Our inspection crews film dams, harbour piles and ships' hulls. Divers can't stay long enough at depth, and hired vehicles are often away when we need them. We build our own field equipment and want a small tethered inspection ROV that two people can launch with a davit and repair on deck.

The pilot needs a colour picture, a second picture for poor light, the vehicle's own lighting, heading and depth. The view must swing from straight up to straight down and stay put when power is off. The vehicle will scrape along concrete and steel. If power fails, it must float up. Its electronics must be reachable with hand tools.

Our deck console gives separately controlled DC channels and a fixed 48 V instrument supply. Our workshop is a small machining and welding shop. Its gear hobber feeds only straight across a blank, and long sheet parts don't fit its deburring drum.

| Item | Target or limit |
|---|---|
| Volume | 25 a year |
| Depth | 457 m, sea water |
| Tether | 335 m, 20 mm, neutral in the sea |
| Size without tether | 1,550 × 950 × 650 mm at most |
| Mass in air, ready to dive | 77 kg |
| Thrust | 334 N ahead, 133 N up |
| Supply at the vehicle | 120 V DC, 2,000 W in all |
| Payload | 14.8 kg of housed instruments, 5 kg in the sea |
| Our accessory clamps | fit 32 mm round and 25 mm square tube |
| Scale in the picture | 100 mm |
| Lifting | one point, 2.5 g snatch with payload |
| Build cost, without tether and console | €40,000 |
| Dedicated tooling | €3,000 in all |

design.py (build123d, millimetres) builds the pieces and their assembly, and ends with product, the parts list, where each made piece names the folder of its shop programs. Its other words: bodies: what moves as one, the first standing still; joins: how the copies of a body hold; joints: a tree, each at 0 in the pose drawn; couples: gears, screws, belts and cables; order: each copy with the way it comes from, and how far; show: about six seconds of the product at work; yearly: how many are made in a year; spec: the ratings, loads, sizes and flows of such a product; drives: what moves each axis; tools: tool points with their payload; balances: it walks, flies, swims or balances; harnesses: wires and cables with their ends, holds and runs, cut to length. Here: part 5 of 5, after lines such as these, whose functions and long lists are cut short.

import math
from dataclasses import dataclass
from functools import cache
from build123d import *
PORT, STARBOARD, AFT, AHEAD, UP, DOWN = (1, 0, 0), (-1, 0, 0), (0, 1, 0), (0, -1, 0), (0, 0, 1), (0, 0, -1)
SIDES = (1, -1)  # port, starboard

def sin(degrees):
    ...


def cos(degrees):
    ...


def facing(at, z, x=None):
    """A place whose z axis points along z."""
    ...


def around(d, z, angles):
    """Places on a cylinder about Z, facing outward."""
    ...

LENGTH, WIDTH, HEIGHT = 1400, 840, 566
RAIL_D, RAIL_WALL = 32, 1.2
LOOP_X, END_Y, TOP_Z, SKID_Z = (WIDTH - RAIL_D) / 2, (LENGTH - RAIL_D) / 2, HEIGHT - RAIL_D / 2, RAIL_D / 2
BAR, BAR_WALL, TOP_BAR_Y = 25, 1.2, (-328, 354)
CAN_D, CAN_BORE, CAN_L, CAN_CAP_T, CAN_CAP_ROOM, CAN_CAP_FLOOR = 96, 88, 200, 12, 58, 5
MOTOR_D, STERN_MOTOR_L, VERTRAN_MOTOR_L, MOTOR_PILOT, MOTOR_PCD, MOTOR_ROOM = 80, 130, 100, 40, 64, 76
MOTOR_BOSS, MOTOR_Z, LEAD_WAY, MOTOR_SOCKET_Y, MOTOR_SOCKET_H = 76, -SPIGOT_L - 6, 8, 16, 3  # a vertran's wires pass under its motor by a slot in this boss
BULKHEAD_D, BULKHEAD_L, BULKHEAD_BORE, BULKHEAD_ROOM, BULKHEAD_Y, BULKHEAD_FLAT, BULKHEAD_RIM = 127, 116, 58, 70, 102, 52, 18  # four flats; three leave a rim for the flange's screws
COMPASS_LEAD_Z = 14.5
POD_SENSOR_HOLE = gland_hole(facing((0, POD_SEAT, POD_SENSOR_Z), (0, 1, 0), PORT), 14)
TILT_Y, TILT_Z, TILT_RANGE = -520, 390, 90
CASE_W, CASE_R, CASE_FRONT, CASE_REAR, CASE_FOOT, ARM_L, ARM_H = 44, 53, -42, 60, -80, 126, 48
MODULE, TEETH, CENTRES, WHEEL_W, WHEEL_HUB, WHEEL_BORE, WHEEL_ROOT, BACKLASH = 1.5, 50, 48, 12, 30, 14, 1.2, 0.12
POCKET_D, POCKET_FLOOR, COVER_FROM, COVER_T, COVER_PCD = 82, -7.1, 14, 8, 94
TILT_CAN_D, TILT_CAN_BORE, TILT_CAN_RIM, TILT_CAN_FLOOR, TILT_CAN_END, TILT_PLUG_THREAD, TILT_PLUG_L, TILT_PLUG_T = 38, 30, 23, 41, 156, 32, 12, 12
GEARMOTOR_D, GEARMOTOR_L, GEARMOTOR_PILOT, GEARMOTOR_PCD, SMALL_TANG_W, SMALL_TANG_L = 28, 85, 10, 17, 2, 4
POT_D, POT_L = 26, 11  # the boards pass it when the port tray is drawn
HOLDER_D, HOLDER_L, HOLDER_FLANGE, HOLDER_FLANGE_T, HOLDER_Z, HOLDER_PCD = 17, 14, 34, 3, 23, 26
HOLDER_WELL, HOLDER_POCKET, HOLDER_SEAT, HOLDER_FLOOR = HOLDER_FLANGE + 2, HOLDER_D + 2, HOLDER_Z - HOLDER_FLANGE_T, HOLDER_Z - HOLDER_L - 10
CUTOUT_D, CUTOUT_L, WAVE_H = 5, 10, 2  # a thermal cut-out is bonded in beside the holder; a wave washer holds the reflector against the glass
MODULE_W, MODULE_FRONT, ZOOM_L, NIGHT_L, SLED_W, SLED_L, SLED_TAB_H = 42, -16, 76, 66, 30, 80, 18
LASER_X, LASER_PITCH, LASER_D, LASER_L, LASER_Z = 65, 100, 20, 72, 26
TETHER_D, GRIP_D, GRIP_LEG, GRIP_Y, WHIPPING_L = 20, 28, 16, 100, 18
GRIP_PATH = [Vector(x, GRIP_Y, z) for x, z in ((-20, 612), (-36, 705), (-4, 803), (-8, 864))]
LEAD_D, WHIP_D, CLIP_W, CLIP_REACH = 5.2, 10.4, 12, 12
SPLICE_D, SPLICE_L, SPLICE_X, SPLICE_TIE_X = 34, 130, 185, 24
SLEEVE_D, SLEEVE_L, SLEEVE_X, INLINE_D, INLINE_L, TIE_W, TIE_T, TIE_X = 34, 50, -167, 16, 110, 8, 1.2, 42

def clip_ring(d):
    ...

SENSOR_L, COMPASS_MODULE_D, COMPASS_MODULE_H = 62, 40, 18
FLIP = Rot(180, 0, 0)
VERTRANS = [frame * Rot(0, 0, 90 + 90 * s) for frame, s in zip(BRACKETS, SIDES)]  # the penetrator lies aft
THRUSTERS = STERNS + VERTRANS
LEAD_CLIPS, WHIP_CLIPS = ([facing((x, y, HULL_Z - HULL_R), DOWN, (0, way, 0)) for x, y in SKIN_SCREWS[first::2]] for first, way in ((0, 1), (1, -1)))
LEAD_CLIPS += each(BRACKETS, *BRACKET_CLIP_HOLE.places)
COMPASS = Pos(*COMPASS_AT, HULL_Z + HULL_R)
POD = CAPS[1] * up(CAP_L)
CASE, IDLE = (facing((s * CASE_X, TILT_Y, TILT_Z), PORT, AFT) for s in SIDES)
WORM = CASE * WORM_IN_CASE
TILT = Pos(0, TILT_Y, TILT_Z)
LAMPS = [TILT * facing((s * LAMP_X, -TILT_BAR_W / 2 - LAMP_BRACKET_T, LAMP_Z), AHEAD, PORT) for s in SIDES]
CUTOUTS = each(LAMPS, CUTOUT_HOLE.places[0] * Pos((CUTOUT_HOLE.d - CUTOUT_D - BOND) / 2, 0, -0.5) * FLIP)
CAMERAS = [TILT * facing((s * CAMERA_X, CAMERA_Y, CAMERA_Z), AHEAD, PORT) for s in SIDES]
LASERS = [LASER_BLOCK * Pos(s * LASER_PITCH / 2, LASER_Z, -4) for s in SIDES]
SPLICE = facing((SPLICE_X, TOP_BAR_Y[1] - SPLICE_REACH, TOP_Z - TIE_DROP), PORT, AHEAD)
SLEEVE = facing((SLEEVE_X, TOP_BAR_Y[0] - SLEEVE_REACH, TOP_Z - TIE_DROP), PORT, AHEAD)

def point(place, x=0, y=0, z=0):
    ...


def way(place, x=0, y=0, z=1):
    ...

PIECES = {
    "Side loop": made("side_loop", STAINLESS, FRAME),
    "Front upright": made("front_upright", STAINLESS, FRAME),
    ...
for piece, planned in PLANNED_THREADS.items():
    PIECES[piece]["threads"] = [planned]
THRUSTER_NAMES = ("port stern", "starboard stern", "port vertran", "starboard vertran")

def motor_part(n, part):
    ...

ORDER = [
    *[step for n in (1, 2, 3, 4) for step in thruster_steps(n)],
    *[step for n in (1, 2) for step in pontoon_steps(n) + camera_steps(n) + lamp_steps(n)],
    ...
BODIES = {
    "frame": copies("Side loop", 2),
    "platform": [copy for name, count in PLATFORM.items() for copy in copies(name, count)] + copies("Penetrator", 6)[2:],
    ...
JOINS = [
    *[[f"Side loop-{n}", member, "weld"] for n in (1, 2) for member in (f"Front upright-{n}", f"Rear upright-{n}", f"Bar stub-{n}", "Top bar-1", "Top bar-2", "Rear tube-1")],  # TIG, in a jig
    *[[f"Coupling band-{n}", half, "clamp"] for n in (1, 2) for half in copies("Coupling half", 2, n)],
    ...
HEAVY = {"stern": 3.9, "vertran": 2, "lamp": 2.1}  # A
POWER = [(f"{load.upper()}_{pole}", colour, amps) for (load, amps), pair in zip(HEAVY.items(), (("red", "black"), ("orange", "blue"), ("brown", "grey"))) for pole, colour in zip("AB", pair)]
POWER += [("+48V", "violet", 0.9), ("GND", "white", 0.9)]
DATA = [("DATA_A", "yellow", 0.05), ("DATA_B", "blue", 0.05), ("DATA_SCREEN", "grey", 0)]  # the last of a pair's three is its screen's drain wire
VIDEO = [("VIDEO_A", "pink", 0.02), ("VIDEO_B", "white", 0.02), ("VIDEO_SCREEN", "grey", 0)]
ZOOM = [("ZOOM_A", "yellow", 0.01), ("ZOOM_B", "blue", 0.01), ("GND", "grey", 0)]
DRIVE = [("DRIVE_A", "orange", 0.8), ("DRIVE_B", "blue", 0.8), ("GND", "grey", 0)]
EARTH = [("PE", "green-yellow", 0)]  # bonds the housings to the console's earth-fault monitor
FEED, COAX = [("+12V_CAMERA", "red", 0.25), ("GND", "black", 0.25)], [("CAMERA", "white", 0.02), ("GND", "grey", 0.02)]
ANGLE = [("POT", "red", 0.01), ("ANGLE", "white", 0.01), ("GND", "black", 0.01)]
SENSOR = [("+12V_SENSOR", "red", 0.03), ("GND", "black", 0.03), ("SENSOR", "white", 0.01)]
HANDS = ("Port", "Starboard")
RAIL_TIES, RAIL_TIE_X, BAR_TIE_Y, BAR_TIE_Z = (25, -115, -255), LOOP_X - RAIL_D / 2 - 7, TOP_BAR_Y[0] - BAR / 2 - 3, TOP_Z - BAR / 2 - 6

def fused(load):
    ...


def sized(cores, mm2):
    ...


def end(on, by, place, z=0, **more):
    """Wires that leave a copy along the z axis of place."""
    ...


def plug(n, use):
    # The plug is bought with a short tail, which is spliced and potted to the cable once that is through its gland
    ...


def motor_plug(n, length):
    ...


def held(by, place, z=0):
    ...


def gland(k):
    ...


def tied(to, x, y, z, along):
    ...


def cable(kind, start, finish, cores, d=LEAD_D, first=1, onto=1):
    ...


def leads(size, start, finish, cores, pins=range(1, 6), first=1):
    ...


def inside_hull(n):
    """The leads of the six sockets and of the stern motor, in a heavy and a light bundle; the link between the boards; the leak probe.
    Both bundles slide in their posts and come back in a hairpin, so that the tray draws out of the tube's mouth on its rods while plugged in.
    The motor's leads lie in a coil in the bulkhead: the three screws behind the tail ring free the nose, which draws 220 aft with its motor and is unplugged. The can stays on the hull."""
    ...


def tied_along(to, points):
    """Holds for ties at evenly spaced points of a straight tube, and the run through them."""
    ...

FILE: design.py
def under_hull(n):
    """The tether's whip, the vertran's lead and the camera's lead with its loop."""
    s, hand, module = SIDES[n - 1], HANDS[n - 1], ("Video module-1", "Night module-1")[n - 1]
    ties, across = tied_along("Top bar-2", [(x, TOP_BAR_Y[1], BAR_TIE_Z) for x in (50, -60, -170, -280)])
    whip = {"name": f"{hand} whip", "ends": {"splice": end("Tether splice-1", "mould", SPLICE * Pos(s * 6, 0), SPLICE_L / 2), "plug": plug(n, "tether")},
            "holds": {**(ties if s < 0 else {}), "clip": held(f"Whip clip-{n}", WHIP_CLIPS[n - 1] * clip_ring(WHIP_D))},
            "runs": [["splice", *([450, [308, 330, 515], [255, 332, 470], [165, 335, 475], *across, 350] if s < 0 else [365]), [s * 350, 290, 500], [s * 372, 262, 400], [s * 345, 266, 335], "clip",
                      330, [s * 215, 250, 290], [s * 225, 195, 220], "plug"]],
            "cables": [cable("0.75 cable with two screened twisted pairs", "splice", "plug", POWER + sized(DATA + VIDEO, 0.25) + EARTH, WHIP_D)]}
    nose, beside = VERTRANS[n - 1], -(MOTOR_D + CAN_BORE) / 4
    vertran = {"name": f"{hand} vertran lead",
               "ends": {"motor": {**motor_plug(n + 2, VERTRAN_MOTOR_L), "after": f"Penetrator-{n}"}, "plug": plug(n, "vertran"),
                        "strip": {"by": "strip", "at": point(nose, 0, -MOTOR_PCD / 2, -20), "along": way(nose, z=-1)}},
               "holds": {"gland": gland(n), "tape": {"by": "tape", "on": f"Vertran motor-{n}", "at": point(nose, 0, beside, MOTOR_Z - VERTRAN_MOTOR_L / 2), "along": way(nose), "after": f"Penetrator-{n}"}},
               "runs": [["motor", 135, point(nose, 0, -5, -162), point(nose, 0, beside + 3, -146), "tape", 75, point(nose, 0, beside, MOTOR_Z - 3), point(nose, 0, beside + 5, MOTOR_Z + 3), "strip"],
                        ["strip", 31, "gland", 307, [s * 154, -35, 296], [s * 188, 42, 254], [s * 262, 95, 250], "plug"]],
               "wires": leads("AWG20", "strip", "motor", fused("vertran") + EARTH), "cables": [cable("0.5 cable", "plug", "strip", fused("vertran") + EARTH)]}
    camera = {"name": f"{hand} camera lead", "ends": {"camera": end(module, "solder", CAMERAS[n - 1] * FLIP, (ZOOM_L, NIGHT_L)[n - 1] - MODULE_FRONT, after=module), "plug": plug(n, "camera")},
              "holds": {"gland": gland(n + 2), **{name: held(f"Lead clip-{k}", LEAD_CLIPS[k - 1] * clip_ring(LEAD_D)) for name, k in (("nose", n), ("bracket", n + 2))}},
              "runs": [["plug", 250, [s * 295, 45, 250], [s * 330, -30, 300], "bracket", 280, [s * 338, -290, 318], "nose",
                        488, [s * 205, -365, 270], [s * 125, -385, 190], [s * 60, -365, 255], "gland", (64, 74)[n - 1], "camera"]],
              "cables": [cable("0.14 robot camera cable with a 75 ohm video core and a screened twisted pair", "plug", "camera", FEED + COAX + ZOOM)]}
    return [whip, vertran, camera]


def deck_loom(n):
    """What goes up to the top rail and forward along it: the lamp's lead on both sides, and the rest as each side has it."""
    s = SIDES[n - 1]
    ends = {**{use: plug(n, use) for use in ("lamp", "aux", "sensor")}, "holder": end(f"Lamp holder-{n}", "screw", LAMPS[n - 1] * FLIP * Rot(0, 0, 90), HOLDER_L - HOLDER_Z, after=f"Lamp holder-{n}", pitch=4),
            "cut-out": end(f"Lamp cut-out-{n}", "solder", CUTOUTS[n - 1] * Rot(0, 0, 90), CUTOUT_L, after=f"Lamp cut-out-{n}", pitch=2.5),
            "strip": {"by": "strip", "at": point(LAMPS[n - 1], z=HOLDER_FLOOR - 4), "along": way(LAMPS[n - 1]), "body": "platform"}}
    holds, rail = tied_along(f"Side loop-{n}", [(s * RAIL_TIE_X, y, TOP_Z) for y in RAIL_TIES])
    holds |= {"fork": {"at": [s * 378, BULKHEAD_Y, 330], "along": list(UP)}, "corner": tied("Top bar-1", s * 315, TOP_BAR_Y[0], BAR_TIE_Z, (-s, 0, 0)), "lamp gland": gland(n + 4)}
    runs = [*[[use, 150, [s * 348, y, 255], "fork"] for use, y in (("aux", 75), ("lamp", 100), ("sensor", 128))],
            {"via": ["fork", 275, [s * 380, 100, 490], "tie 1"], "cover": "ties"}, [*rail, 122, [s * 368, -305, 530], "corner"], ["lamp gland", 24, "strip"], ["strip", 13, "holder"], ["strip", 21, "cut-out"]]
    cables = [cable("0.5 PTFE robot cable", "lamp", "strip", fused("lamp") + EARTH)]
    wires = [*leads("AWG22", "strip", "cut-out", fused("lamp")[:1]), *leads("AWG22", "cut-out", "holder", [("LAMP_CUT", "brown", HEAVY["lamp"])], first=2),
             *leads("AWG22", "strip", "holder", fused("lamp")[1:] + EARTH, (2, 3), 2)]
    if s > 0:
        ends |= {"motor": end("Gearmotor-1", "solder", WORM, TILT_CAN_FLOOR + GEARMOTOR_L, after="Gearmotor-1"),
                 "angle": end("Potentiometer-1", "mould", CASE * around(POT_D, CASE_W / 2 + COVER_T + POT_L / 2, (60,))[0]),
                 "compass": end("Compass-1", "solder", COMPASS * around(COMPASS_MODULE_D, COMPASS_LEAD_Z, (270,))[0], after="Compass-1")}
        holds |= {"drop": tied("Top bar-1", 250, TOP_BAR_Y[0], BAR_TIE_Z, STARBOARD), "motor gland": gland(7), "compass gland": gland(8)}
        runs += [["corner", 65, "drop", 418, [195, -325, 460], [172, -395, 405], "lamp gland"], ["drop", 280, [212, -370, 505], [245, -455, 478], "angle"],
                 ["drop", 280, [210, -322, 478], [208, -283, 390], "motor gland", 40, "motor"], ["tie 1", 326, [340, -18, 564], [240, 15, 564], [183, 24, 515], "compass gland", 37, "compass"]]
        cables += [cable("0.5 cable", "aux", "motor", DRIVE[:2]), cable("0.25 cable", "aux", "angle", ANGLE, first=4), cable("0.25 cable", "sensor", "compass", SENSOR)]
    else:
        ends |= {"inline": end("Inline connector-1", "mould", SLEEVE * FLIP, INLINE_L / 2), "depth": end("Depth sensor-1", "mould", POD * POD_SENSOR_HOLE.places[0], SENSOR_L)}
        runs += [["corner", 428, [-235, -335, 470], [-185, -395, 400], "lamp gland"], ["corner", 105, "inline"], ["corner", 190, [-275, -370, 535], [-285, -435, 530], "depth"]]
        cables += [cable("0.5 cable", "aux", "inline", DRIVE[:2]), cable("0.25 cable", "sensor", "depth", SENSOR)]
    return {"name": f"{HANDS[n - 1]} deck loom", "ends": ends, "holds": holds, "runs": runs, "wires": wires, "cables": cables}


def laser_leads():
    def tail(k, x=0):
        return end(f"Laser-{k}", "mould", LASERS[k - 1] * Pos(x, 0) * FLIP, LASER_L / 2)

    ties, along = tied_along("Top bar-1", [(x, BAR_TIE_Y, TOP_Z) for x in (-30, 105)])
    return [{"name": "Laser lead", "ends": {"inline": end("Inline connector-1", "mould", SLEEVE, INLINE_L / 2), "laser": tail(1, 3)}, "holds": ties,
             "runs": [["inline", 83, *along, 445, [155, -335, 470], [140, -390, 395], "laser"]], "cables": [cable("0.25 robot cable", "inline", "laser", DRIVE[:2], 4.2)]},
            {"name": "Laser jumper", "ends": {"first": tail(1, -3), "second": tail(2)}, "runs": [["first", 130, "second"]], "cables": [cable("0.25 cable", "first", "second", DRIVE[:2], 4.2)]}]


def tether():
    """The last metre of 335. An aramid braid under the jacket, which breaks at 15 kN, takes the grip's pull off the cores.
    The hulls share the instrument, data and video pairs. Those for data and video, and a spare pair, are twisted and each screened, with the screens earthed in the console.
    It is neutral in the sea at 322 g a metre: a core of 13 mm and 222 g, of which 120 are copper, in a flotation jacket of foamed polyurethane of 0.55 g/cm3."""
    cores = [(f"{hand.upper()}_{net}", colour, amps) for hand in HANDS for net, colour, amps in sized(POWER[:2], 1.0) + POWER[2:6]] + sized(POWER[6:], 1.5) + EARTH
    cores += sized(DATA + VIDEO + [(f"SPARE_{pole}", "white", 0) for pole in "AB"], 0.25)
    holds = {f"grip {k}": held("Tether grip-1", facing((low + high) / 2, low - high)) for k, (low, high) in enumerate(zip(GRIP_PATH, GRIP_PATH[1:]), 1)}
    return {"name": "Tether", "ends": {"ship": {"by": "open", "at": [-270, GRIP_Y, 1152], "out": [cos(20), 0, -sin(20)]}, "splice": end("Tether splice-1", "mould", SPLICE * FLIP, SPLICE_L / 2)},
            "holds": {**holds, "bar": tied("Top bar-2", 5, TOP_BAR_Y[1] - 23, TOP_Z, PORT)},
            "runs": [["ship", 446, [-135, GRIP_Y, 1085], [-41, GRIP_Y, 968], "grip 3", 82, "grip 2", 97, "grip 1", 520, [-50, 110, 562], [-165, 195, 558], [-120, 320, 558], "bar", 116, "splice"]],
            "cables": [{**cable("0.5 pink neutrally buoyant screened twisted-pair cable with aramid strength member and foamed jacket", "ship", "splice", cores, TETHER_D), "colour": "pink"}]}


HARNESSES = [*[harness for n in (1, 2) for harness in (*inside_hull(n), *under_hull(n), deck_loom(n))], *laser_leads(), tether()]

# Trim: with 47.5 litres of foam at 310 kg/m3, its leads and 5.7 kg of ballast, it weighs 89.2 kg and displaces 88.4 litres, so it has 1.4 kg of lift in sea water and comes up without power.
# The centre of gravity lies at (-2, -46, 353), and that of buoyancy 46 above it: it swims level to within two degrees before the trim in the tank, and hangs level from its eye. For fresh water one slug and one collar come off.
# A payload takes the ballast's place. In the sea each slug in the front bar weighs 0.47 kg and each collar on the rear tube 0.62: 5 kg in all, centred at (-100, 25, 145).
# That is 14.8 kg of housed instruments of density 1.55, clamped across the skids; 1.9 kg of that wet weight may ride on the front bar, and denser loads take strap-on floats.
PAYLOAD_AT = [-LOOP_X, 25, SKID_Z + RAIL_D / 2]  # the clamp's seat on the starboard skid, which bears the greater share and is rated for the whole

# A stern motor gives its 100 W of loss to the sea through its nose and through its heat sleeve and can, with its housing about 30 K over the sea; a vertran's 50 W go through the nose.
# Motors and lamps are run at full power only under water.
RPM = 1750
TORQUES = (2.0, 2.0, 1.0, 1.0)  # N m: 373 W astern, 186 W in the vertrans


def turns(*counts):
    return {name: 360 * count for name, count in zip(THRUSTER_NAMES, counts)}


product = {
    "name": "Tethered observation ROV",
    "yearly": 25,
    "pieces": PIECES,
    "bodies": BODIES,
    "joins": JOINS,
    "joints": [{"name": "tilt", "type": "hinge", "on": "frame", "moves": "platform", "at": point(TILT), "axis": list(PORT), "range": [-TILT_RANGE, TILT_RANGE]},
               {"name": "worm", "type": "hinge", "on": "frame", "moves": "worm", "at": point(WORM), "axis": way(WORM)},
               *[{"name": name, "type": "hinge", "on": "frame", "moves": name, "at": point(frame), "axis": way(frame)} for name, frame in zip(THRUSTER_NAMES, THRUSTERS)]],
    "couples": [{"follows": "worm", "drive": "tilt", "ratio": -TEETH, "between": ["Worm-1", "Worm wheel-1"]}],
    "drives": [{"joint": "tilt", "by": ["Gearmotor-1", "Gearmotor shaft-1"], "rated": 15, "peak": 20, "speed": 21.6},  # 0.75 N m x 50, at 40% through the self-locking worm
               *[{"joint": name, "by": [motor_part(n, "motor"), motor_part(n, "armature")], "rated": TORQUES[n - 1], "peak": 1.25 * TORQUES[n - 1], "speed": 6 * RPM} for n, name in enumerate(THRUSTER_NAMES, 1)]],
    "tools": [{"on": "Side loop-2", "at": PAYLOAD_AT, "payload_kg": 14.8}],
    "balances": True,  # it swims
    "harnesses": HARNESSES,
    "order": ORDER,
    "show": [{"move": turns(0, 0, 3, -3), "seconds": 1},
             {"light": True, "seconds": 0.4},
             {"move": {**turns(4, -4, 4, -4), "tilt": TILT_RANGE}, "seconds": 2},
             {"move": {**turns(7, -1, 6, -2), "tilt": -TILT_RANGE}, "seconds": 2},
             {"move": {**turns(9, -3, 3, 1), "tilt": 0}, "seconds": 1.2}],
    "spec": {"size": [WIDTH, LENGTH, None], "grams": 77000, "volts": 120, "watts": 2000, "ip": 68,  # no height, as the tether's grip stands over the cage
             "loads": [{"on": "Eye bolt-1", "newtons": 2400, "way": list(UP)},  # snatched at 2.5 g with its payload
                       {"on": "Front bar-1", "newtons": 145, "way": list(DOWN)},
                       {"joint": "tilt", "newton_metres": 20},  # stalled
                       *[{"in": housing, "bar": 46} for housing in ("Hull tube-1", "Motor can-1", "Camera case-1")],  # the sea at 457 m presses from outside
                       *[{"on": f"Propeller shaft-{n}", "newtons": thrust, "way": way(THRUSTERS[n - 1], z=-1)} for n, thrust in ((1, 167), (3, 94))]]},
}
